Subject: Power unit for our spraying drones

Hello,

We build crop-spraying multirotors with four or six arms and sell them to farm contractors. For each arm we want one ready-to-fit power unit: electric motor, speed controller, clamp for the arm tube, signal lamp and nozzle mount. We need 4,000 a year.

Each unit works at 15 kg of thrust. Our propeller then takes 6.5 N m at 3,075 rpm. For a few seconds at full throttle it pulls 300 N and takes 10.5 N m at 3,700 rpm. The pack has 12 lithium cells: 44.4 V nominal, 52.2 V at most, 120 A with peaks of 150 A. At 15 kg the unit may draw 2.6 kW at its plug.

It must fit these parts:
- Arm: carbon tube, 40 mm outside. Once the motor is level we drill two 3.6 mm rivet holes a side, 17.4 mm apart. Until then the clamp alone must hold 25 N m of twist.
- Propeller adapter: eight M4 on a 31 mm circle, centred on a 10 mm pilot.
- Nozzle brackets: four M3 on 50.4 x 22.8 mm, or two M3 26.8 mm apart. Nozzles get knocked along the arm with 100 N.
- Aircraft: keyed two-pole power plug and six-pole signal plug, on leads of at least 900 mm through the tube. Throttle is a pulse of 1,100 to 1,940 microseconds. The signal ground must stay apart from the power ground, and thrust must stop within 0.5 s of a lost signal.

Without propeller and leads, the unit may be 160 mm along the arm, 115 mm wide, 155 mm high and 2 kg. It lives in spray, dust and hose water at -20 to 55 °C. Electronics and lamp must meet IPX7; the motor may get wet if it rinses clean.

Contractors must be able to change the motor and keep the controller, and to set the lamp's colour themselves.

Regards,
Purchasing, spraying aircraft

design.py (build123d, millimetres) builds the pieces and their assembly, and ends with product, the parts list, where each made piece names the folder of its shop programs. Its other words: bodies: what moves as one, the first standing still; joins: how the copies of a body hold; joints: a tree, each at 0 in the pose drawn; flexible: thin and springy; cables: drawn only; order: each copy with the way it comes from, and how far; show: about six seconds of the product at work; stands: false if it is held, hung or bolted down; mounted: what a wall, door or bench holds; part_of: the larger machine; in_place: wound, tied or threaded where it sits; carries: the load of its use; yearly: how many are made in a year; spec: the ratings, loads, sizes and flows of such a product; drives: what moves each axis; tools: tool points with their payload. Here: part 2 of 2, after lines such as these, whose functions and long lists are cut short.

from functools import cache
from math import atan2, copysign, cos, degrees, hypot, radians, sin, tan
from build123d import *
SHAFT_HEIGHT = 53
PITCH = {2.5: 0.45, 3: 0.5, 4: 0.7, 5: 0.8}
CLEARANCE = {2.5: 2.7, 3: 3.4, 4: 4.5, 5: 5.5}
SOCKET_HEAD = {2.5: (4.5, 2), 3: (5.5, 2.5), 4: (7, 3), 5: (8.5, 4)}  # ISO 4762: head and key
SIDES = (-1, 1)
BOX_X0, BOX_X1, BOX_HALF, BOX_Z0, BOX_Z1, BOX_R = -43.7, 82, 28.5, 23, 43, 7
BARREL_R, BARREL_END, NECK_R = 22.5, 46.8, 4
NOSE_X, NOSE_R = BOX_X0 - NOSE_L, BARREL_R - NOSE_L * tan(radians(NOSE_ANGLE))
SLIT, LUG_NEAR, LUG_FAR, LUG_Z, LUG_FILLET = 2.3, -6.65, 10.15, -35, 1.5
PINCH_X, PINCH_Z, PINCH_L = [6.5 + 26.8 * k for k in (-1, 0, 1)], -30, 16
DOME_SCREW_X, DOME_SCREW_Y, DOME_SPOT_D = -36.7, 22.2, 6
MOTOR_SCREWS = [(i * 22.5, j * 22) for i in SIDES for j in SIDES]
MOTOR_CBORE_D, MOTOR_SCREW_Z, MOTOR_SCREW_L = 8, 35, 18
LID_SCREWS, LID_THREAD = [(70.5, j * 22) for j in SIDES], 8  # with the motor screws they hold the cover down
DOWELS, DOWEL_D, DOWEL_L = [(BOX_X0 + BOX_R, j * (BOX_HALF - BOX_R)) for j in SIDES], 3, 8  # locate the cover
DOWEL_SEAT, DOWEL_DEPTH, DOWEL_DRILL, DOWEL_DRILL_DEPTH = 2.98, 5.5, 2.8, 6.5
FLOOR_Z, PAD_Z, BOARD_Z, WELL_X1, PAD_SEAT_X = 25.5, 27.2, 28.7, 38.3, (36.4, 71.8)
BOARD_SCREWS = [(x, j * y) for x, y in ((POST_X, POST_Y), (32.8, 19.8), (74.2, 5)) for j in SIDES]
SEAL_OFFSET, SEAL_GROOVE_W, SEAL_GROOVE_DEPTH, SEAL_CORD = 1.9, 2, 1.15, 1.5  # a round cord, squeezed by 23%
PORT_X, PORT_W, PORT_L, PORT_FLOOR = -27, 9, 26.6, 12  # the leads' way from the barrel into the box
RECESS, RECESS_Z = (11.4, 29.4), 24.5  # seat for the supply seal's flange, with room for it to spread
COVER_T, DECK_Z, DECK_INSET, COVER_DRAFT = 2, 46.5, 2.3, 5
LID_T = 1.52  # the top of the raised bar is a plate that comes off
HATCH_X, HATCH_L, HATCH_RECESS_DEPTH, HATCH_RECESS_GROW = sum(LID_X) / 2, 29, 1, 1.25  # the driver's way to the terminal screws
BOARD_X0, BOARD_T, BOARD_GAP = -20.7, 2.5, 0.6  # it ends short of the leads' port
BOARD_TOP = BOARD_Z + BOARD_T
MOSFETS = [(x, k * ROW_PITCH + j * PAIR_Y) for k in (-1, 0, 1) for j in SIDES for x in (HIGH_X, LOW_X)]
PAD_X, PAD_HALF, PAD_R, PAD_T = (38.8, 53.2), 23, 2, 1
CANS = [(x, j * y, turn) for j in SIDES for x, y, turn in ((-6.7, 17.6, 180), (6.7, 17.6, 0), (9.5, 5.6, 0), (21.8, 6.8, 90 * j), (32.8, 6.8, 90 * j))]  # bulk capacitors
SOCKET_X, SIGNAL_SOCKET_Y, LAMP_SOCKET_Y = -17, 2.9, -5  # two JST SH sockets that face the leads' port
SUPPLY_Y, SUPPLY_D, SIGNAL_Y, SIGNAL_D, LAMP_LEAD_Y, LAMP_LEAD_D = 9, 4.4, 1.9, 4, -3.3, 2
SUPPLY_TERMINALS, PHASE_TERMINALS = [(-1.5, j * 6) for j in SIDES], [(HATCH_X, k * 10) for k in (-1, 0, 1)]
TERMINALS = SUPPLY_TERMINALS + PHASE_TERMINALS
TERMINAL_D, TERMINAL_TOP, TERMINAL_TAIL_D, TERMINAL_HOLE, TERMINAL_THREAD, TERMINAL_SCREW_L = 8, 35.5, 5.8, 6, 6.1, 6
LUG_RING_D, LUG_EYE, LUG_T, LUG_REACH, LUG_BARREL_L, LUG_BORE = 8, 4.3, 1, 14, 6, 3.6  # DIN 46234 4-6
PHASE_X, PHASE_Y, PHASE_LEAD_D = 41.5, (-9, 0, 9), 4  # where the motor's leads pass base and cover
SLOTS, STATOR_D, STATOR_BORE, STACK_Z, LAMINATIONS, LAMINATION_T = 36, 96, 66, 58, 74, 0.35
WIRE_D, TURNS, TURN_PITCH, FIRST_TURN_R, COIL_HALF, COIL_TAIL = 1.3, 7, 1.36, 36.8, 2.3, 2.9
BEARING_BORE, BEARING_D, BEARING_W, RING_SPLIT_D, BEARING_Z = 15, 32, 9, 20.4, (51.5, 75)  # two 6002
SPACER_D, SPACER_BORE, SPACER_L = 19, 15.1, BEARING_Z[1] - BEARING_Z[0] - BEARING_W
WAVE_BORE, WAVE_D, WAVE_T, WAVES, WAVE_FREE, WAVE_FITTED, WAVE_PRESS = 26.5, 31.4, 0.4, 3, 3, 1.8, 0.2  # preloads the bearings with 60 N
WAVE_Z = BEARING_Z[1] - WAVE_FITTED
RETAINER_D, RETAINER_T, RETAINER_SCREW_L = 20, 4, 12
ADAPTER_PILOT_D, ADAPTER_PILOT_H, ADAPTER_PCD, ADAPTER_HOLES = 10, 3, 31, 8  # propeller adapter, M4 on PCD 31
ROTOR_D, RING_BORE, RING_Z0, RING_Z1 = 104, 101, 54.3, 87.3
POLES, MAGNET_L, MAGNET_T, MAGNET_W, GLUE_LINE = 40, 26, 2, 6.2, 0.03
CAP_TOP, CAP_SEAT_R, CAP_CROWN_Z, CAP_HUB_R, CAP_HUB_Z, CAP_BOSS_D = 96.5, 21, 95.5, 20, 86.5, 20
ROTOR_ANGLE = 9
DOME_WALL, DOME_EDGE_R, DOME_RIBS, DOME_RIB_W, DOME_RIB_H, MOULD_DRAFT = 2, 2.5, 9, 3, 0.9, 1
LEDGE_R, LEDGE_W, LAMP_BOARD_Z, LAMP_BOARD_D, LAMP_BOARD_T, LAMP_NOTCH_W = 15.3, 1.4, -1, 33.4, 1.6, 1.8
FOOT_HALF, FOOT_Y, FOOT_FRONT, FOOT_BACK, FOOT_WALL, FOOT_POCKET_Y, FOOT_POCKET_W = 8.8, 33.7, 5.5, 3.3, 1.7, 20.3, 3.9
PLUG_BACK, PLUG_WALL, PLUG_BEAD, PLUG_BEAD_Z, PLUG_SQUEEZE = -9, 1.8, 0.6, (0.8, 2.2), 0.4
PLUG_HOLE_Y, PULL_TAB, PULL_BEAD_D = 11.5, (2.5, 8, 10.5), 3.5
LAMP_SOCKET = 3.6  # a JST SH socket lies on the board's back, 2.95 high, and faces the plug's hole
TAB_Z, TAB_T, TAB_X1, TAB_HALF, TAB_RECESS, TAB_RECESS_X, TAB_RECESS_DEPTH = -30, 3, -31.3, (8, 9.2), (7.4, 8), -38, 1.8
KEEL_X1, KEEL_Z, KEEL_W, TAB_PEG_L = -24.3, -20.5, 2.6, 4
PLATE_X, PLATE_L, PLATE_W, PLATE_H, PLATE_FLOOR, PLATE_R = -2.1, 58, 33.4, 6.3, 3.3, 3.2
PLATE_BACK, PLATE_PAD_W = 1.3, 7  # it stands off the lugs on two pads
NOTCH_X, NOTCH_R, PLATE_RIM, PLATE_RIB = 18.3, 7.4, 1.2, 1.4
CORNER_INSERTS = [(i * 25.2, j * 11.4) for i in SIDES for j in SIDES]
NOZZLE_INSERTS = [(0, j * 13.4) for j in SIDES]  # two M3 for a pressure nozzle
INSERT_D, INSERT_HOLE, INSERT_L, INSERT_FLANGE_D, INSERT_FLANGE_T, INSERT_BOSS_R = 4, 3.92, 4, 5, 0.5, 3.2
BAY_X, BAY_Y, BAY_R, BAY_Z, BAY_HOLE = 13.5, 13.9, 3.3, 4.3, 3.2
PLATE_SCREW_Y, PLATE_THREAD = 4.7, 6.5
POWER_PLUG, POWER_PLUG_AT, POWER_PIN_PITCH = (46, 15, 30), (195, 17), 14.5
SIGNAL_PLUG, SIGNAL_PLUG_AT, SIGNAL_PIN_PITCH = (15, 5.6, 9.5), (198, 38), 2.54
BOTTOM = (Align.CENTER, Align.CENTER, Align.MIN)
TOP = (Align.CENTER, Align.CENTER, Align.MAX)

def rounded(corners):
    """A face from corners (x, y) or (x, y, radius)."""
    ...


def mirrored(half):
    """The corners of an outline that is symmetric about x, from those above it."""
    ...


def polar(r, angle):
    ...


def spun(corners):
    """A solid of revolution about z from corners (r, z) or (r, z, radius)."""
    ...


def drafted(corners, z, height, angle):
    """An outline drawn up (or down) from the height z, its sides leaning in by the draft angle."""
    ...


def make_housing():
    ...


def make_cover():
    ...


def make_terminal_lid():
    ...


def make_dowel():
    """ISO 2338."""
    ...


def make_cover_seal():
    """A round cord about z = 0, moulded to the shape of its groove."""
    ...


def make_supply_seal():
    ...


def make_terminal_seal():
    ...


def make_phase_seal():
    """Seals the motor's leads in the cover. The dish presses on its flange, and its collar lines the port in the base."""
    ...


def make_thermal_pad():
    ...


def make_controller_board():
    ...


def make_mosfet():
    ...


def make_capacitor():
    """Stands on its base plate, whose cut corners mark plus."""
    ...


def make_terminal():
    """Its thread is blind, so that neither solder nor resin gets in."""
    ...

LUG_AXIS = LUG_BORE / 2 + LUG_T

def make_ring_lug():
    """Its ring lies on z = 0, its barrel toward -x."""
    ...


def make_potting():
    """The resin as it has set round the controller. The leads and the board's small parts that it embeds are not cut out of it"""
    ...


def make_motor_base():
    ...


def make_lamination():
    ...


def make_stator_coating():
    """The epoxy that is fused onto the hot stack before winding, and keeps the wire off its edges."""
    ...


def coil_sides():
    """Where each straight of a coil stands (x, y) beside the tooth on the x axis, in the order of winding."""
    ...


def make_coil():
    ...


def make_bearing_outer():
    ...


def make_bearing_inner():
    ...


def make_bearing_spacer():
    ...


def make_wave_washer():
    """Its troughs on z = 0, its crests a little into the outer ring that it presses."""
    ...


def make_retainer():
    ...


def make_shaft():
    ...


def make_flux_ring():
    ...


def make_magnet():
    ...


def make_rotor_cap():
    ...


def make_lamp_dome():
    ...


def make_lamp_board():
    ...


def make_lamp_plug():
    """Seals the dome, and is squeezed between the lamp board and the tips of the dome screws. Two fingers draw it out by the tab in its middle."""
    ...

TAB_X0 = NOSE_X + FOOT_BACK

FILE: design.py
def make_tab():
    """Its face on z = 0, its keel up into the clamp's slit."""
    with BuildPart() as tab:
        extrude(rounded(mirrored([(TAB_X0, TAB_HALF[0]), (TAB_X1, TAB_HALF[1], 1.5)])), TAB_T)
        with Locations((TAB_X0, 0)):  # peg in the dome's foot
            Box(TAB_PEG_L, FOOT_POCKET_W - 0.3, TAB_T, align=(Align.MAX, Align.CENTER, Align.MIN))
        keel = [(BOX_X0 + 0.5, TAB_T), (TAB_X1, TAB_T), (TAB_X1, 0.6), (KEEL_X1, 0.6, 1.5), (KEEL_X1, KEEL_Z - TAB_Z, 1), (BOX_X0 + 0.5, KEEL_Z - TAB_Z, 1)]
        extrude(Plane.XZ * rounded(keel), KEEL_W / 2, both=True)
        with BuildSketch():
            with Locations((TAB_RECESS_X, 0)):
                RectangleRounded(*TAB_RECESS, 1)
        extrude(amount=TAB_RECESS_DEPTH, taper=5, mode=Mode.SUBTRACT)
    return tab.part


def plate_corners(inset=0.0):
    x, y, notch, mouth = PLATE_L / 2 - inset, PLATE_W / 2 - inset, NOTCH_X - inset, NOTCH_R + 0.1 + inset
    end = [(notch, mouth, NOTCH_R + inset), (x, mouth, PLATE_R - inset), (x, y, PLATE_R - inset)]
    return mirrored([*end, *[(-u, v, r) for u, v, r in reversed(end)]])


def plate_ribs():
    """Each rib's two ends. The fixing screws are on the -y side."""
    bay_y, corner_x = BAY_Y - BAY_R - 0.6, CORNER_INSERTS[-1][0]
    ribs = [((-NOTCH_X + 0.6, 0), (NOTCH_X - 0.6, 0)), ((0, -BAY_Y + 2), (0, BAY_Y - 2))]
    for i in SIDES:
        ribs += [((i * BAY_X, 0), (i * BAY_X, bay_y)), ((i * 7.1, 0), (i * 12.1, -bay_y - 0.2))]
        for j in SIDES:
            ribs += [((i * 15, j * (bay_y + 0.3)), (i * 19, j * 4.5)), ((i * (BAY_X + BAY_R + 0.4), j * 12.2), (i * (corner_x - 2.5), j * 12.2))]
    return ribs


def bay_corners(x, y, r):
    """A bay round the hole at x, y, open to the plate's edge."""
    inner = y - copysign(r, y)
    return [(x - r, inner, r - 0.1), (x + r, inner, r - 0.1), (x + r, 2 * y), (x - r, 2 * y)]


@cache
def make_nozzle_plate():
    rise, bays = PLATE_H - PLATE_FLOOR, [(i * BAY_X, j * BAY_Y) for i in SIDES for j in SIDES]
    with BuildPart() as pockets:
        add(drafted(plate_corners(PLATE_RIM), PLATE_H, -rise, MOULD_DRAFT))
        for (x0, y0), (x1, y1) in plate_ribs():
            with BuildSketch(Plane.XY.offset(PLATE_FLOOR)):
                with Locations(((x0 + x1) / 2, (y0 + y1) / 2)):
                    Rectangle(hypot(x1 - x0, y1 - y0) + 0.4, PLATE_RIB, rotation=degrees(atan2(y1 - y0, x1 - x0)))
            extrude(amount=rise, taper=MOULD_DRAFT, mode=Mode.SUBTRACT)
        for x, y in bays:
            add(drafted(bay_corners(x, y, BAY_R + PLATE_RIM), PLATE_FLOOR, rise, MOULD_DRAFT), mode=Mode.SUBTRACT)
        for x, y in CORNER_INSERTS:
            near_x, near_y = x - copysign(INSERT_BOSS_R, x), y - copysign(INSERT_BOSS_R + 1, y)
            add(drafted([(near_x, near_y, 1), (2 * x, near_y), (2 * x, 2 * y), (near_x, 2 * y)], PLATE_FLOOR, rise, MOULD_DRAFT), mode=Mode.SUBTRACT)
    with BuildPart() as plate:
        add(drafted(plate_corners(), PLATE_BACK, PLATE_H - PLATE_BACK, MOULD_DRAFT))
        with BuildSketch(Plane.XY.offset(PLATE_BACK)):
            with Locations(*[(i * BAY_X, -(LUG_NEAR + LUG_FAR) / 2) for i in SIDES]):
                RectangleRounded(PLATE_PAD_W, LUG_FAR - LUG_NEAR, 1)
        extrude(amount=-PLATE_BACK, taper=3)
        add(pockets.part, mode=Mode.SUBTRACT)
        with Locations(*[(x, y, PLATE_FLOOR) for x, y in NOZZLE_INSERTS]):
            Cone(INSERT_BOSS_R, INSERT_BOSS_R - rise * tan(radians(MOULD_DRAFT)), rise, align=BOTTOM)
        for x, y in bays:
            add(drafted(bay_corners(x, y, BAY_R), PLATE_H, BAY_Z - PLATE_H, MOULD_DRAFT), mode=Mode.SUBTRACT)
        with Locations(*bays):
            Hole(BAY_HOLE / 2)
        with Locations(*[(i * BAY_X, -PLATE_SCREW_Y, PLATE_FLOOR) for i in SIDES]):
            Hole(CLEARANCE[3] / 2)
        with Locations(*[(x, y, PLATE_H) for x, y in CORNER_INSERTS + NOZZLE_INSERTS]):
            CounterBoreHole(INSERT_HOLE / 2, INSERT_FLANGE_D / 2 + 0.1, INSERT_FLANGE_T)
    return plate.part


def make_insert():
    """Drawn at the root of its knurl, which is 4.6 across."""
    with BuildPart() as insert:
        Cylinder(INSERT_D / 2, INSERT_L, align=TOP)
        Cylinder(INSERT_FLANGE_D / 2, INSERT_FLANGE_T, align=TOP)
        CounterSinkHole(3 / 2, 3.6 / 2, counter_sink_angle=90)
    return insert.part


def screw(d, length, head, key, key_depth):
    """A socket screw from its head's section (r, z); the shank points to -z."""
    tip, top = 0.6 * PITCH[d], head[-1][1]
    with BuildPart() as part:
        add(spun([(0, -length), (d / 2 - tip, -length), (d / 2, tip - length), *head, (0, top)]))
        with BuildSketch(Plane.XY.offset(top)):
            RegularPolygon(key / 2, 6, major_radius=False)
        extrude(amount=-key_depth, mode=Mode.SUBTRACT)
    return part.part


def cap_screw(d, length):
    """ISO 4762."""
    head, key = SOCKET_HEAD[d]
    return screw(d, length, [(d / 2, 0), (head / 2, 0), (head / 2, 0.9 * d), (head / 2 - 0.1 * d, d)], key, 0.55 * d)


def sunk_screw(d, length):
    """ISO 10642."""
    return screw(d, length, [(d / 2, -0.62 * d), (1.12 * d, 0)], {5: 3}[d], 0.44 * d)


def button_screw(length):
    """ISO 7380 M3."""
    return screw(3, length, [(1.5, 0), (2.85, 0), (2.85, 0.25), (2.3, 1.3, 1.6), (1.3, 1.65)], 2, 1)


def lead_plug(size, socket_d, pins):
    """A keyed plug along x, lying on its +y face; the leads enter at x = 0."""
    length, thick, wide = size
    with BuildPart() as plug:
        outline = [(-thick / 2, -wide / 2, 0.5), (thick / 2, -wide / 2, 0.5), (thick / 2, wide / 2 - thick / 4), (thick / 4, wide / 2), (-thick / 4, wide / 2), (-thick / 2, wide / 2 - thick / 4)]
        extrude(Plane.YZ * rounded(outline), length)
        with Locations(*[Location((length, y, z), (0, 90, 0)) for y, z in pins]):
            Hole(socket_d / 2, length / 3)
    return plug.part


def make_power_plug():
    return lead_plug(POWER_PLUG, 10, [(0, k * POWER_PIN_PITCH / 2) for k in SIDES])


def make_signal_plug():
    return lead_plug(SIGNAL_PLUG, 1, [(j * SIGNAL_PIN_PITCH / 2, k * SIGNAL_PIN_PITCH) for j in SIDES for k in (-1, 0, 1)])


UNIT = Pos(0, 0, SHAFT_HEIGHT) * Rot(-90, 0, 0)
ROTOR = UNIT * Rot(0, 0, ROTOR_ANGLE)
LAMP = UNIT * Plane((NOSE_X, 0, 0), x_dir=(0, 1, 0), z_dir=(-1, 0, 0)).location
PLATE = UNIT * Pos(PLATE_X, 0, LUG_Z) * Rot(180, 0, 0)
DOWN = Rot(180, 0, 0)

if __name__ == "__main__":
    lamination, coil, magnet, insert, capacitor = make_lamination(), make_coil(), make_magnet(), make_insert(), make_capacitor()
    outer_ring, inner_ring = make_bearing_outer(), make_bearing_inner()
    motor_screw, pinch_screw, board_screw, plate_screw = cap_screw(4, MOTOR_SCREW_L), cap_screw(5, PINCH_L), cap_screw(2.5, 6), cap_screw(3, 8)
    lid_screw, dome_screw, terminal_screw = button_screw(12), button_screw(8), cap_screw(4, TERMINAL_SCREW_L)
    mosfet, terminal, lug, dowel = make_mosfet(), make_terminal(), make_ring_lug(), make_dowel()
    assembly = Compound(children=[
        UNIT * make_housing(),  # Housing-1
        *[UNIT * Pos(x, y, BOX_Z1 - DOWEL_DEPTH) * dowel for x, y in DOWELS],  # Cover dowel
        UNIT * Pos(PORT_X, 0, RECESS_Z) * make_supply_seal(),  # Supply seal-1
        UNIT * Pos(sum(PAD_X) / 2, 0, PAD_Z) * make_thermal_pad(),  # Thermal pad-1
        UNIT * Pos(0, 0, BOARD_Z) * make_controller_board(),  # Controller board-1
        *[UNIT * Pos(x, y, BOARD_Z) * mosfet for x, y in MOSFETS],  # MOSFET
        *[UNIT * Pos(x, y, BOARD_TOP) * Rot(0, 0, turn) * capacitor for x, y, turn in CANS],  # Capacitor
        *[UNIT * Pos(x, y) * terminal for x, y in TERMINALS],  # Terminal
        *[UNIT * Pos(x, y, TERMINAL_TOP) * lug for x, y in TERMINALS],  # Ring lug
        *[UNIT * Pos(x, y, TERMINAL_TOP + LUG_T) * terminal_screw for x, y in TERMINALS],  # Terminal screw
        *[UNIT * Pos(x, y, BOARD_TOP) * board_screw for x, y in BOARD_SCREWS],  # Board screw
        UNIT * make_potting(),  # Potting-1
        UNIT * Pos(0, 0, BOX_Z1 - SEAL_GROOVE_DEPTH + SEAL_CORD / 2) * make_cover_seal(),  # Cover seal-1
        UNIT * Pos(0, 0, BOX_Z1) * make_cover(),  # Cover-1
        UNIT * make_phase_seal(),  # Phase seal-1
        UNIT * Pos(HATCH_X, 0, DECK_Z - HATCH_RECESS_DEPTH) * make_terminal_seal(),  # Terminal seal-1
        UNIT * Pos(0, 0, DECK_Z) * make_terminal_lid(),  # Terminal lid-1
        *[UNIT * Pos(x, y, DECK_Z + LID_T) * lid_screw for x, y in LID_SCREWS],  # Cover screw
        UNIT * make_motor_base(),  # Motor base-1
        *[UNIT * Pos(x, y, MOTOR_SCREW_Z) * DOWN * motor_screw for x, y in MOTOR_SCREWS],  # Motor screw
        *[UNIT * Pos(0, 0, STACK_Z + k * LAMINATION_T) * lamination for k in range(LAMINATIONS)],  # Stator lamination
        UNIT * Pos(0, 0, STACK_Z) * make_stator_coating(),  # Stator coating-1
        *[UNIT * Pos(0, 0, STACK_Z) * Rot(0, 0, k * 360 / SLOTS) * coil for k in range(SLOTS)],  # Stator coil
        *[UNIT * Pos(0, 0, z) * outer_ring for z in BEARING_Z],  # Bearing outer ring
        *[UNIT * Pos(0, 0, z) * inner_ring for z in BEARING_Z],  # Bearing inner ring
        UNIT * Pos(0, 0, WAVE_Z) * make_wave_washer(),  # Wave washer-1
        UNIT * Pos(0, 0, BEARING_Z[1] - SPACER_L) * make_bearing_spacer(),  # Bearing spacer-1
        ROTOR * make_rotor_cap(),  # Rotor cap-1
        ROTOR * Pos(0, 0, RING_Z0) * make_flux_ring(),  # Flux ring-1
        *[ROTOR * Pos(0, 0, STACK_Z) * Rot(0, 0, k * 360 / POLES) * magnet for k in range(POLES)],  # Rotor magnet
        ROTOR * make_shaft(),  # Shaft-1
        ROTOR * Pos(0, 0, BEARING_Z[0] - RETAINER_T) * DOWN * make_retainer(),  # Retainer-1
        ROTOR * Pos(0, 0, BEARING_Z[0] - RETAINER_T + 0.05) * DOWN * sunk_screw(5, RETAINER_SCREW_L),  # Retainer screw-1
        LAMP * make_lamp_dome(),  # Lamp dome-1
        LAMP * Pos(0, 0, LAMP_BOARD_Z - LAMP_BOARD_T) * make_lamp_board(),  # Lamp board-1
        LAMP * Pos(0, 0, PLUG_BACK) * make_lamp_plug(),  # Lamp plug-1
        *[UNIT * Pos(DOME_SCREW_X, j * DOME_SCREW_Y, 0) * Rot(-90 * j, 0, 0) * dome_screw for j in SIDES],  # Dome screw
        UNIT * Pos(0, 0, TAB_Z) * make_tab(),  # Slit tab-1
        *[UNIT * Pos(x, LUG_NEAR, PINCH_Z) * Rot(90, 0, 0) * pinch_screw for x in PINCH_X],  # Pinch screw
        PLATE * make_nozzle_plate(),  # Nozzle plate-1
        *[PLATE * Pos(x, y, PLATE_H) * insert for x, y in CORNER_INSERTS + NOZZLE_INSERTS],  # Insert
        *[PLATE * Pos(i * BAY_X, -PLATE_SCREW_Y, PLATE_FLOOR) * plate_screw for i in SIDES],  # Plate screw
        UNIT * Pos(POWER_PLUG_AT[0], SHAFT_HEIGHT - POWER_PLUG[1] / 2, POWER_PLUG_AT[1]) * make_power_plug(),  # Power plug-1
        UNIT * Pos(SIGNAL_PLUG_AT[0], SHAFT_HEIGHT - SIGNAL_PLUG[1] / 2, SIGNAL_PLUG_AT[1]) * make_signal_plug(),  # Signal plug-1
    ])


def at(x, y, z):
    return [x, z, SHAFT_HEIGHT - y]


def way(x, y, z):
    return [x, z, -y]


def copies(name, count):
    return [f"{name}-{k + 1}" for k in range(count)]


def lead(d, finish, *points):
    """A cable through points of the unit, each with its direction."""
    return {"d": d, "finish": finish, "through": [["frame", at(*p), way(*w)] for p, w in points]}


UP, BELOW, INBOARD, OUTBOARD = way(0, 0, 1), way(0, 0, -1), way(1, 0, 0), way(-1, 0, 0)
SHEETS, COILS, MAGNETS = copies("Stator lamination", LAMINATIONS), copies("Stator coil", SLOTS), copies("Rotor magnet", POLES)
SLEEVE_Z, SLEEVE_D, SLEEVE_LANES, SLEEVE_ENDS = 53.4, 2.8, (41.6, 38.4, 46.2), (-120, -130, -95)
LINK_Z, FIRST_COIL, ENAMEL = 54.2, -3, "#963817 copper"
GATHER_Z, GATHER_ANGLE = 49.3, 6  # four wire ends turn down into each motor lead from so far beside it
JACKET_Z, CORE_D, SOCKET_Z = 29, 0.9, BOARD_TOP + 1.5
SUPPLY_LUGS, PHASE_LUGS = copies("Ring lug", 5)[:2], copies("Ring lug", 5)[2:]
FETS, CAPACITORS, TERMINAL_SCREWS = copies("MOSFET", len(MOSFETS)), copies("Capacitor", len(CANS)), copies("Terminal screw", len(TERMINALS))
BOARD_PARTS = [*FETS, *CAPACITORS, *copies("Terminal", len(TERMINALS))]
DOWNWARD, ALONG = (0, 0, -1), (1, 0, 0)


def lug_barrel(terminal, direction):
    """A lead's point in the mouth of the lug on a terminal."""
    return (terminal[0] - LUG_REACH + 1, terminal[1], TERMINAL_TOP + LUG_AXIS), (direction, 0, 0)


def arm_lead(d, finish, y, start, bore, outside, plug):
    """From its start in the box down through the supply seal into the barrel, along the arm and out to its plug."""
    return lead(d, finish, start, ((PORT_X, y, FLOOR_Z), DOWNWARD), ((PORT_X, y, 18), DOWNWARD), ((PORT_X + 16, y, 2), ALONG), ((BARREL_END - 12, *bore), (1, 0.1, 0)), *outside, (plug, ALONG))


def cores(y, socket_y, count):
    """From the end of a jacket above the supply seal to the plug in the board's socket, at a pitch of 1."""
    return [lead(CORE_D, "white plastic", ((PORT_X, y + 0.5 * k, JACKET_Z), (0, 0, 1)), ((BOARD_X0 - 1, socket_y + k, SOCKET_Z), ALONG), ((BOARD_X0 + 1, socket_y + k, SOCKET_Z), ALONG))
            for k in [n - (count - 1) / 2 for n in range(count)]]


def under_stator(d, finish, start, end, lane=None, down=False):
    """A wire between two places (r, angle, z): along a sleeve's lane, or close under the end turns. It may end by turning down."""
    (r0, a0, _), (r1, a1, _) = start, end
    stop = a1 - down * copysign(GATHER_ANGLE, a1 - a0)
    steps = max(2, round(abs(stop - a0) / 14))
    between = [(lane or r0 + (r1 - r0) * k / steps, a0 + (stop - a0) * k / steps, SLEEVE_Z if lane else LINK_Z) for k in range(1, steps)]
    if down:
        between = [*between, ((lane + r1) / 2, stop, SLEEVE_Z)] if abs(a1 - a0) > 3 * GATHER_ANGLE else []
    points = [Vector(*polar(r, a), z) for r, a, z in (start, *between, end)]
    ways = [(after - before).normalized() for before, after in zip([points[0], *points], [*points[1:], points[-1]])]
    return lead(d, finish, *zip(points, [*ways[:-1], DOWNWARD] if down else ways))


def coil_end(n, outer):
    """The inner or the outer end (r, angle, z) of the nth coil in the order of winding."""
    x, y = coil_sides()[-1 if outer else 0]
    return hypot(x, y), (FIRST_COIL - n) * 360 / SLOTS + degrees(atan2(y, x)), STACK_Z - COIL_TAIL


def winding():
    """Delta. Each phase has two parallel paths of six coils, in groups of three whose middle coil is reversed.
    The four wires of each corner run on unbroken, in a silicone sleeve that the stator's resin has filled, to their lug in the box."""
    corners = [(hypot(PHASE_X, y), degrees(atan2(y, PHASE_X)), GATHER_Z) for y in PHASE_Y]
    wires = [lead(PHASE_LEAD_D, "black rubber", ((PHASE_X, y, GATHER_Z), DOWNWARD), lug_barrel(terminal, 1)) for y, terminal in zip(PHASE_Y, PHASE_TERMINALS)]
    for (r, angle, _), lane, end in zip(corners, SLEEVE_LANES, SLEEVE_ENDS):
        wires.append(under_stator(SLEEVE_D, "black fabric", ((lane + r) / 2, angle - GATHER_ANGLE, SLEEVE_Z), (lane, end, SLEEVE_Z), lane))
    for phase in range(3):
        for first in (3 * phase, 3 * phase + SLOTS // 2):
            path = [(first + group + k, k == 1) for group in (0, 9) for k in range(3)]
            wires += [under_stator(WIRE_D, ENAMEL, coil_end(m, not back), coil_end(n, turned)) for (m, back), (n, turned) in zip(path, path[1:])]
            for k, (r, angle, z) in ((phase, coil_end(first, False)), ((phase + 1) % 3, coil_end(path[-1][0], True))):
                wires.append(under_stator(WIRE_D, ENAMEL, (r, (angle + 220) % 360 - 220, z), corners[k], SLEEVE_LANES[k], down=True))
    return wires


POWER_Y, SIGNAL_END_Y = SHAFT_HEIGHT - POWER_PLUG[1] / 2, SHAFT_HEIGHT - SIGNAL_PLUG[1] / 2

product = {
    "name": "Drone motor power system",
    "yearly": 4000,
    "pieces": {
        "Housing": {"folder": "housing", "material": "aluminium 6061-T6", "finish": "#2b2927 anodised"},
        "Cover": {"folder": "cover", "material": "aluminium A380", "finish": "#2b2927 paint"},
        "Cover seal": {"folder": "cover_seal", "material": "silicone", "finish": "#b8452c rubber"},
        "Supply seal": {"folder": "supply_seal", "material": "silicone", "finish": "black rubber"},
        "Phase seal": {"folder": "phase_seal", "material": "silicone", "finish": "black rubber"},
        "Terminal seal": {"folder": "terminal_seal", "material": "silicone", "finish": "black rubber"},
        "Terminal lid": {"folder": "terminal_lid", "material": "aluminium 5052-H32", "finish": "#2b2927 anodised"},
        "Thermal pad": {"folder": "thermal_pad", "material": "silicone", "finish": "#7fa7c9 rubber"},  # filled with ceramic, 5 W/m K
        "Controller board": {"folder": "controller_board", "material": "FR4", "finish": "green plastic"},
        "Motor base": {"folder": "motor_base", "material": "aluminium A380", "finish": "#2b2927 paint"},
        "Stator lamination": {"folder": "lamination", "material": "electrical steel M270-35A", "finish": "steel"},  # EN 10106, with a bonding varnish that insulates the sheets
        "Stator coil": {"folder": "coil", "material": "copper", "finish": ENAMEL, "flexible": True},  # soft enamelled wire as it is wound, stiff once impregnated
        "Bearing spacer": {"folder": "bearing_spacer", "material": "stainless steel 303", "finish": "stainless steel"},
        "Rotor cap": {"folder": "rotor_cap", "material": "aluminium 6061-T6", "finish": "#2b2927 anodised"},
        "Flux ring": {"folder": "flux_ring", "material": "mild steel S235", "finish": "#36322e paint"},
        "Shaft": {"folder": "shaft", "material": "stainless steel 420", "finish": "stainless steel"},
        "Retainer": {"folder": "retainer", "material": "stainless steel 303", "finish": "stainless steel"},

        "Lamp dome": {"folder": "lamp_dome", "material": "PC", "finish": "clear"},
        "Lamp board": {"folder": "lamp_board", "material": "FR4", "finish": "white plastic"},
        "Lamp plug": {"folder": "lamp_plug", "material": "silicone", "finish": "white rubber"},
        "Slit tab": {"folder": "slit_tab", "material": "silicone", "finish": "#e2e6e6 plastic"},
        "Nozzle plate": {"folder": "nozzle_plate", "material": "PA6-GF30", "finish": "#282725 plastic"},
        "Rotor magnet": {"bought": "NdFeB arc magnet N42SH 26 x 6.2 x 2, nickel plated", "material": "steel", "finish": "nickel", "grams": 2.4},
        "Bearing outer ring": {"bought": "BEARING 6002"},  # sealed on both sides, clearance C3; balls and seals are drawn as part of this ring
        "Bearing inner ring": {"bought": "BEARING 6002"},
        "Wave washer": {"bought": f"wave spring washer for a {BEARING_D} bearing seat, {WAVE_BORE} x {WAVE_D} x {WAVE_T}, {WAVE_FREE} free, 60 N at {WAVE_FITTED}",
                        "material": "stainless spring steel 301", "finish": "stainless steel", "grams": 0.7, "flexible": True},
        "Stator coating": {"bought": "epoxy resin powder for coating stators, class F", "material": "resin", "finish": "#2c2a28 plastic", "grams": 7},
        "Potting": {"bought": "two-part polyurethane potting resin, Shore A 80, 0.8 W/m K, 130 C", "material": "resin", "finish": "#55585a plastic", "grams": 37},
        "MOSFET": {"bought": "MOSFET BSC023N08NS5SC, 80 V 2.3 mOhm, SuperSO8 cooled through its top, 5.5 W", "material": "copper", "finish": "black plastic", "grams": 0.1},
        "Capacitor": {"bought": "hybrid polymer capacitor 100 uF 63 V 125 C, 12 mOhm, 4.6 A ripple, 10 x 12.5", "material": "aluminium", "finish": "aluminium", "grams": 1.6},
        "Terminal": {"bought": "solder-in screw terminal M4 for circuit boards, 150 A, tinned copper", "material": "copper", "finish": "nickel", "grams": 1.9,
                     "threads": [{"male": False, "d": 4, "pitch": PITCH[4], "from": [0, 0, TERMINAL_TOP], "to": [0, 0, TERMINAL_TOP - TERMINAL_THREAD]}]},
        "Ring lug": {"bought": "ring lug DIN 46234 4-6, tinned copper", "material": "copper", "finish": "nickel", "grams": 1.3},
        "Cover dowel": {"bought": f"ISO2338 {DOWEL_D}x{DOWEL_L}", "finish": "stainless steel"},
        "Insert": {"bought": f"knurled brass heat-set insert M3 x {INSERT_L} with flange", "material": "brass", "finish": "brass", "grams": 0.2,
                   "threads": [{"male": False, "d": 3, "pitch": PITCH[3], "from": [0, 0, 0], "to": [0, 0, -INSERT_L]}]},
        # Screws are set with medium thread lock; the dome's, beside polycarbonate, have a nylon patch instead. The pinch screws take 0.8 N m, the terminal screws 1.2
        # The black ones stand in rain and spray: zinc flake to ISO 10683 with a black top coat, 480 h of salt spray
        "Motor screw": {"bought": f"ISO4762 M4x{MOTOR_SCREW_L}", "finish": "black zinc flake"},
        "Pinch screw": {"bought": f"ISO4762 M5x{PINCH_L}", "finish": "black zinc flake"},
        "Plate screw": {"bought": "ISO4762 M3x8", "finish": "black zinc flake"},
        "Board screw": {"bought": "ISO4762 M2.5x6", "finish": "stainless steel"},
        "Cover screw": {"bought": "ISO7380 M3x12", "finish": "stainless steel"},
        "Terminal screw": {"bought": f"ISO4762 M4x{TERMINAL_SCREW_L}", "finish": "stainless steel"},
        "Retainer screw": {"bought": f"ISO10642 M5x{RETAINER_SCREW_L}", "finish": "stainless steel"},
        "Dome screw": {"bought": "ISO7380 M3x8", "finish": "stainless steel"},
        "Power plug": {"bought": "keyed two-pole power plug with 10 mm contacts, 180 A 60 V", "material": "PA6", "finish": "#d9a514 plastic", "grams": 34},
        "Signal plug": {"bought": "keyed six-pole signal plug, 2.54 pitch", "material": "PA6", "finish": "black plastic", "grams": 1},
    },
    "bodies": {
        "frame": ["Housing-1"],
        "rotor": ["Rotor cap-1", "Flux ring-1", *MAGNETS, "Shaft-1", "Retainer-1", "Retainer screw-1", "Bearing spacer-1", *copies("Bearing inner ring", 2)],
    },
    "joins": [
        *[[a, b, "glue"] for a, b in zip(SHEETS, SHEETS[1:])],
        [SHEETS[0], "Motor base-1", "glue"],  # the whole stack is bonded on the drum, and keyed
        *[[m, "Flux ring-1", "glue"] for m in MAGNETS],
        ["Flux ring-1", "Rotor cap-1", "press"],  # pressed and bonded; the magnets' ends key it in the cap's notches
        ["Shaft-1", "Rotor cap-1", "press"],
        ["Stator coating-1", SHEETS[0], "glue"],
        ["Bearing outer ring-1", "Motor base-1", "press"],  # with retaining compound, since the seat grows when hot
        *[[c, "Controller board-1", "solder"] for c in BOARD_PARTS],
        *[["Potting-1", c, "glue"] for c in ("Housing-1", "Controller board-1")],
        *[[p, "Housing-1", "press"] for p in copies("Cover dowel", 2)],
        ["Supply seal-1", "Housing-1", "press"],
        ["Phase seal-1", "Cover-1", "press"],
        ["Terminal seal-1", "Cover-1", "press"],
        ["Lamp plug-1", "Lamp dome-1", "press"],
        ["Thermal pad-1", "Housing-1", "glue"],  # self-adhesive on one face
        ["Slit tab-1", "Housing-1", "clamp"],
        *[[i, "Nozzle plate-1", "press"] for i in copies("Insert", 6)],  # pressed in hot, so that the nylon fills their knurls
    ],
    "joints": [{"name": "rotor", "type": "hinge", "on": "frame", "moves": "rotor", "at": at(0, 0, BEARING_Z[1]), "axis": UP}],
    # 100 rpm/V, direct drive: 6.5 N m at 15 kg of thrust, 10.5 N m and 3,700 rpm at full throttle
    "drives": [{"joint": "rotor", "by": [COILS[0], MAGNETS[0]], "rated": 6.5, "peak": 10.5, "speed": 22200, "brake": False}],
    "tools": [{"on": "Rotor cap-1", "at": at(0, 0, CAP_TOP), "payload_kg": 15}],
    # Rails
    #   VBAT  44.4 V (52.2 V at most), 120 A, 150 A peak: from the aircraft's 12-cell pack by the red and the black 12 AWG lead to the terminals J1 and J2
    #         Ten capacitors, good for 46 A together, take the bridges' ripple: 31 A in hover, 42 A at full throttle
    #   +12V  0.4 A: step-down converter U5 on VBAT; feeds the gate drivers U2 to U4 and the lamp
    #   +3V3  0.1 A: regulator U6 on +12V; feeds the processor U1, the current amplifiers U7 to U9 and the board's side of the optocouplers U10 and U11
    #   The pack's fuse and cell protection belong to the aircraft; U1 limits the current, and D1 clips surges
    #   The four leads from the barrel pass the supply seal and are set in the potting, which takes a pull on them
    # Loads and inputs
    #   Motor: three half bridges of 2 + 2 MOSFETs (80 V), by the terminals J3 to J5 and the three sleeved leads. At 120 A each MOSFET loses 5.5 W,
    #          and runs 35 K above the housing through its top and the pad
    #   Lamp: +12V, 65 mA, through the resetting fuse F1 and by a round two-core cable from J7 to the lamp board's socket; its colour is set with the dome off and the soft plug out
    #   Throttle, serial data and speed: by the sheathed signal cable to J6, and through U10 and U11; its ground meets the supply's nowhere
    #   There is no stop button: U1 cuts the bridges 0.25 s after the throttle is lost
    #   Sensors on the board: a pair of shunts in each phase, a bus voltage divider and a thermistor at the MOSFETs. There is no brake and no encoder
    "cables": [
        arm_lead(SUPPLY_D, "black rubber", -SUPPLY_Y, lug_barrel(SUPPLY_TERMINALS[0], -1), (3, 0), [((61, 7, -1), (1, 0.2, -0.05)), ((95, 16, -1), (1, 0.3, 0.1)), ((142, 31, 8), (1, 0.35, 0.2))],
                 (POWER_PLUG_AT[0], POWER_Y, POWER_PLUG_AT[1] - POWER_PIN_PITCH / 2)),
        arm_lead(SUPPLY_D, "#d8321c plastic", SUPPLY_Y, lug_barrel(SUPPLY_TERMINALS[1], -1), (12, -1), [((63, 14, -1), (1, 0.15, 0)), ((99, 23, 3), (1, 0.3, 0.25)), ((149, 37, 17), (1, 0.3, 0.25))],
                 (POWER_PLUG_AT[0], POWER_Y, POWER_PLUG_AT[1] + POWER_PIN_PITCH / 2)),
        arm_lead(SIGNAL_D, "black rubber", SIGNAL_Y, ((PORT_X, SIGNAL_Y, JACKET_Z), DOWNWARD), (9, 6), [((66, 15, 6), (1, 0.25, 0.1)), ((113, 27, 14), (1, 0.26, 0.22)), ((152, 37, 24.5), (1, 0.3, 0.3))],
                 (SIGNAL_PLUG_AT[0], SIGNAL_END_Y, SIGNAL_PLUG_AT[1])),
        *cores(SIGNAL_Y, SIGNAL_SOCKET_Y, 6),
        lead(LAMP_LEAD_D, "black rubber", ((PORT_X, LAMP_LEAD_Y, JACKET_Z), DOWNWARD), ((PORT_X, LAMP_LEAD_Y, 18), DOWNWARD),
             ((-30, -10, 4), (0, -0.5, -1)), ((-23, -12, -7), (1, 0.1, -0.5)), ((-13, -4, -10), (0, 1, -0.1)), ((-22, 3, -PLUG_HOLE_Y), (-1, -0.1, 0)),  # slack to draw the dome off
             ((NOSE_X - PLUG_BACK + 1, 0, -PLUG_HOLE_Y), (-1, 0, 0)), ((NOSE_X - PLUG_BACK - PLUG_WALL, 0, -PLUG_HOLE_Y), (-1, 0, 0))),
        *cores(LAMP_LEAD_Y, LAMP_SOCKET_Y, 2),
        *[lead(CORE_D, "white plastic", ((NOSE_X - PLUG_BACK - PLUG_WALL, j / 2, -PLUG_HOLE_Y), (-1, 0, 0)), ((NOSE_X - LAMP_BOARD_Z + LAMP_BOARD_T + 1.5, j / 2, -LAMP_SOCKET - 2.5), (0, 0, 1))) for j in SIDES],
        *winding(),
    ],
    "order": [
        {"group": "stator", "steps": [
            {"put": [SHEETS[0]]},
            *[{"put": [s], "from": UP, "travel": 5} for s in SHEETS[1:]],
            {"put": ["Stator coating-1"], "in_place": "poured"},
            {"put": COILS, "in_place": "wound"}]},  # captive on their teeth; their ends are sleeved, and all is dipped in resin, the teeth's faces too
        {"group": "bell", "steps": [
            {"put": ["Rotor cap-1"]},
            {"put": ["Flux ring-1"], "from": BELOW, "travel": 15},
            {"put": MAGNETS, "from": BELOW, "travel": 35},
            {"put": ["Shaft-1"], "from": UP, "travel": 50}]},
        {"group": "motor", "steps": [
            {"put": ["Motor base-1"]},
            {"put": ["Bearing outer ring-1", "Bearing inner ring-1"], "from": BELOW, "travel": 20},
            {"put": ["Bearing spacer-1"], "from": UP, "travel": 30},
            {"put": ["Wave washer-1"], "from": UP, "travel": 15},
            {"put": ["Bearing outer ring-2", "Bearing inner ring-2"], "from": UP, "travel": 15},
            {"put": ["@stator"], "from": UP, "travel": 35},  # its three leads, still straight, go ahead through the port
            {"put": ["@bell"], "from": UP, "travel": 45},
            {"put": ["Retainer-1"], "from": BELOW, "travel": 10},
            {"put": ["Retainer screw-1"], "from": BELOW, "travel": 20},
            {"put": ["Phase seal-1"], "from": BELOW, "travel": 35},  # along the leads
            {"put": ["Cover-1"], "from": BELOW, "travel": 35},
            {"put": PHASE_LUGS, "from": INBOARD, "travel": 10}]},  # the leads are bent over a form, cut, stripped, crimped and soldered
        {"group": "controller", "steps": [
            {"put": ["Controller board-1"]},
            {"put": FETS, "from": BELOW, "travel": 10},
            {"put": CAPACITORS, "from": UP, "travel": 10},
            {"put": copies("Terminal", len(TERMINALS)), "from": UP, "travel": 10}]},  # all reflowed with the board's other parts
        {"group": "lamp", "steps": [
            {"put": ["Lamp dome-1"]},
            {"put": ["Lamp board-1"], "from": INBOARD, "travel": 20},
            {"put": ["Lamp plug-1"], "from": INBOARD, "travel": 20}]},
        {"group": "nozzle mount", "steps": [
            {"put": ["Nozzle plate-1"]},
            {"put": copies("Insert", 6), "from": BELOW, "travel": 10}]},
        {"put": ["Housing-1"]},
        {"put": copies("Cover dowel", 2), "from": UP, "travel": 10},
        {"put": ["Thermal pad-1"], "from": UP, "travel": 20},
        {"put": ["@controller"], "from": UP, "travel": 20},
        {"put": copies("Board screw", 6), "from": UP, "travel": 20},
        {"put": ["Supply seal-1"], "from": UP, "travel": 30},  # on the four leads, whose far ends go ahead through the port; the two thin ones are plugged in
        {"put": SUPPLY_LUGS, "from": UP, "travel": 15},
        {"put": TERMINAL_SCREWS[:2], "from": UP, "travel": 15},
        {"put": ["Potting-1"], "in_place": "poured"},  # under vacuum, after the controller's test
        {"put": ["Cover seal-1"], "from": UP, "travel": 10},
        {"put": ["@motor"], "from": UP, "travel": 15},  # with the cover, onto the dowels; its lugs land on their terminals
        {"put": copies("Motor screw", 4), "from": BELOW, "travel": 95},
        {"put": TERMINAL_SCREWS[2:], "from": UP, "travel": 25},  # through the hatch
        {"put": ["Terminal seal-1"], "from": UP, "travel": 10},
        {"put": ["Terminal lid-1"], "from": UP, "travel": 10},
        {"put": copies("Cover screw", 2), "from": UP, "travel": 15},
        {"put": ["Slit tab-1"], "from": BELOW, "travel": 20},
        {"put": ["@lamp"], "from": OUTBOARD, "travel": 25},
        {"put": ["Dome screw-1"], "from": way(0, -1, 0), "travel": 15},
        {"put": ["Dome screw-2"], "from": way(0, 1, 0), "travel": 15},
        {"put": copies("Pinch screw", 3), "from": way(0, -1, 0), "travel": 25},
        {"put": ["@nozzle mount"], "from": BELOW, "travel": 15},
        {"put": copies("Plate screw", 2), "from": BELOW, "travel": 15},
        {"put": ["Power plug-1", "Signal plug-1"], "from": INBOARD, "travel": 10},
    ],
    "show": [
        {"light": True, "seconds": 0.5},
        {"move": {"rotor": 180}, "seconds": 1.5},
        {"move": {"rotor": 2160}, "seconds": 4, "steady": True},
    ],
    "carries": [{"on": ["Rotor cap-1"], "newtons": 300, "way": UP}],  # peak thrust
    "stands": False,
    "mounted": ["Housing-1"],
    "part_of": "spraying multirotor",
    "spec": {
        "grams": 1670,
        "volts": 52.2, "watts": 5300,
        "ip": 67,  # the rating is IPX7, for the box and the lamp; the motor is open, and rinses through
        "loads": [{"joint": "rotor", "newton_metres": 10.5}, {"on": "Nozzle plate-1", "newtons": 100, "way": OUTBOARD}],  # peak torque, and a knock on the nozzle
        "mates": [["Rotor cap-1", f"PCD {ADAPTER_PCD}"]],
    },
}
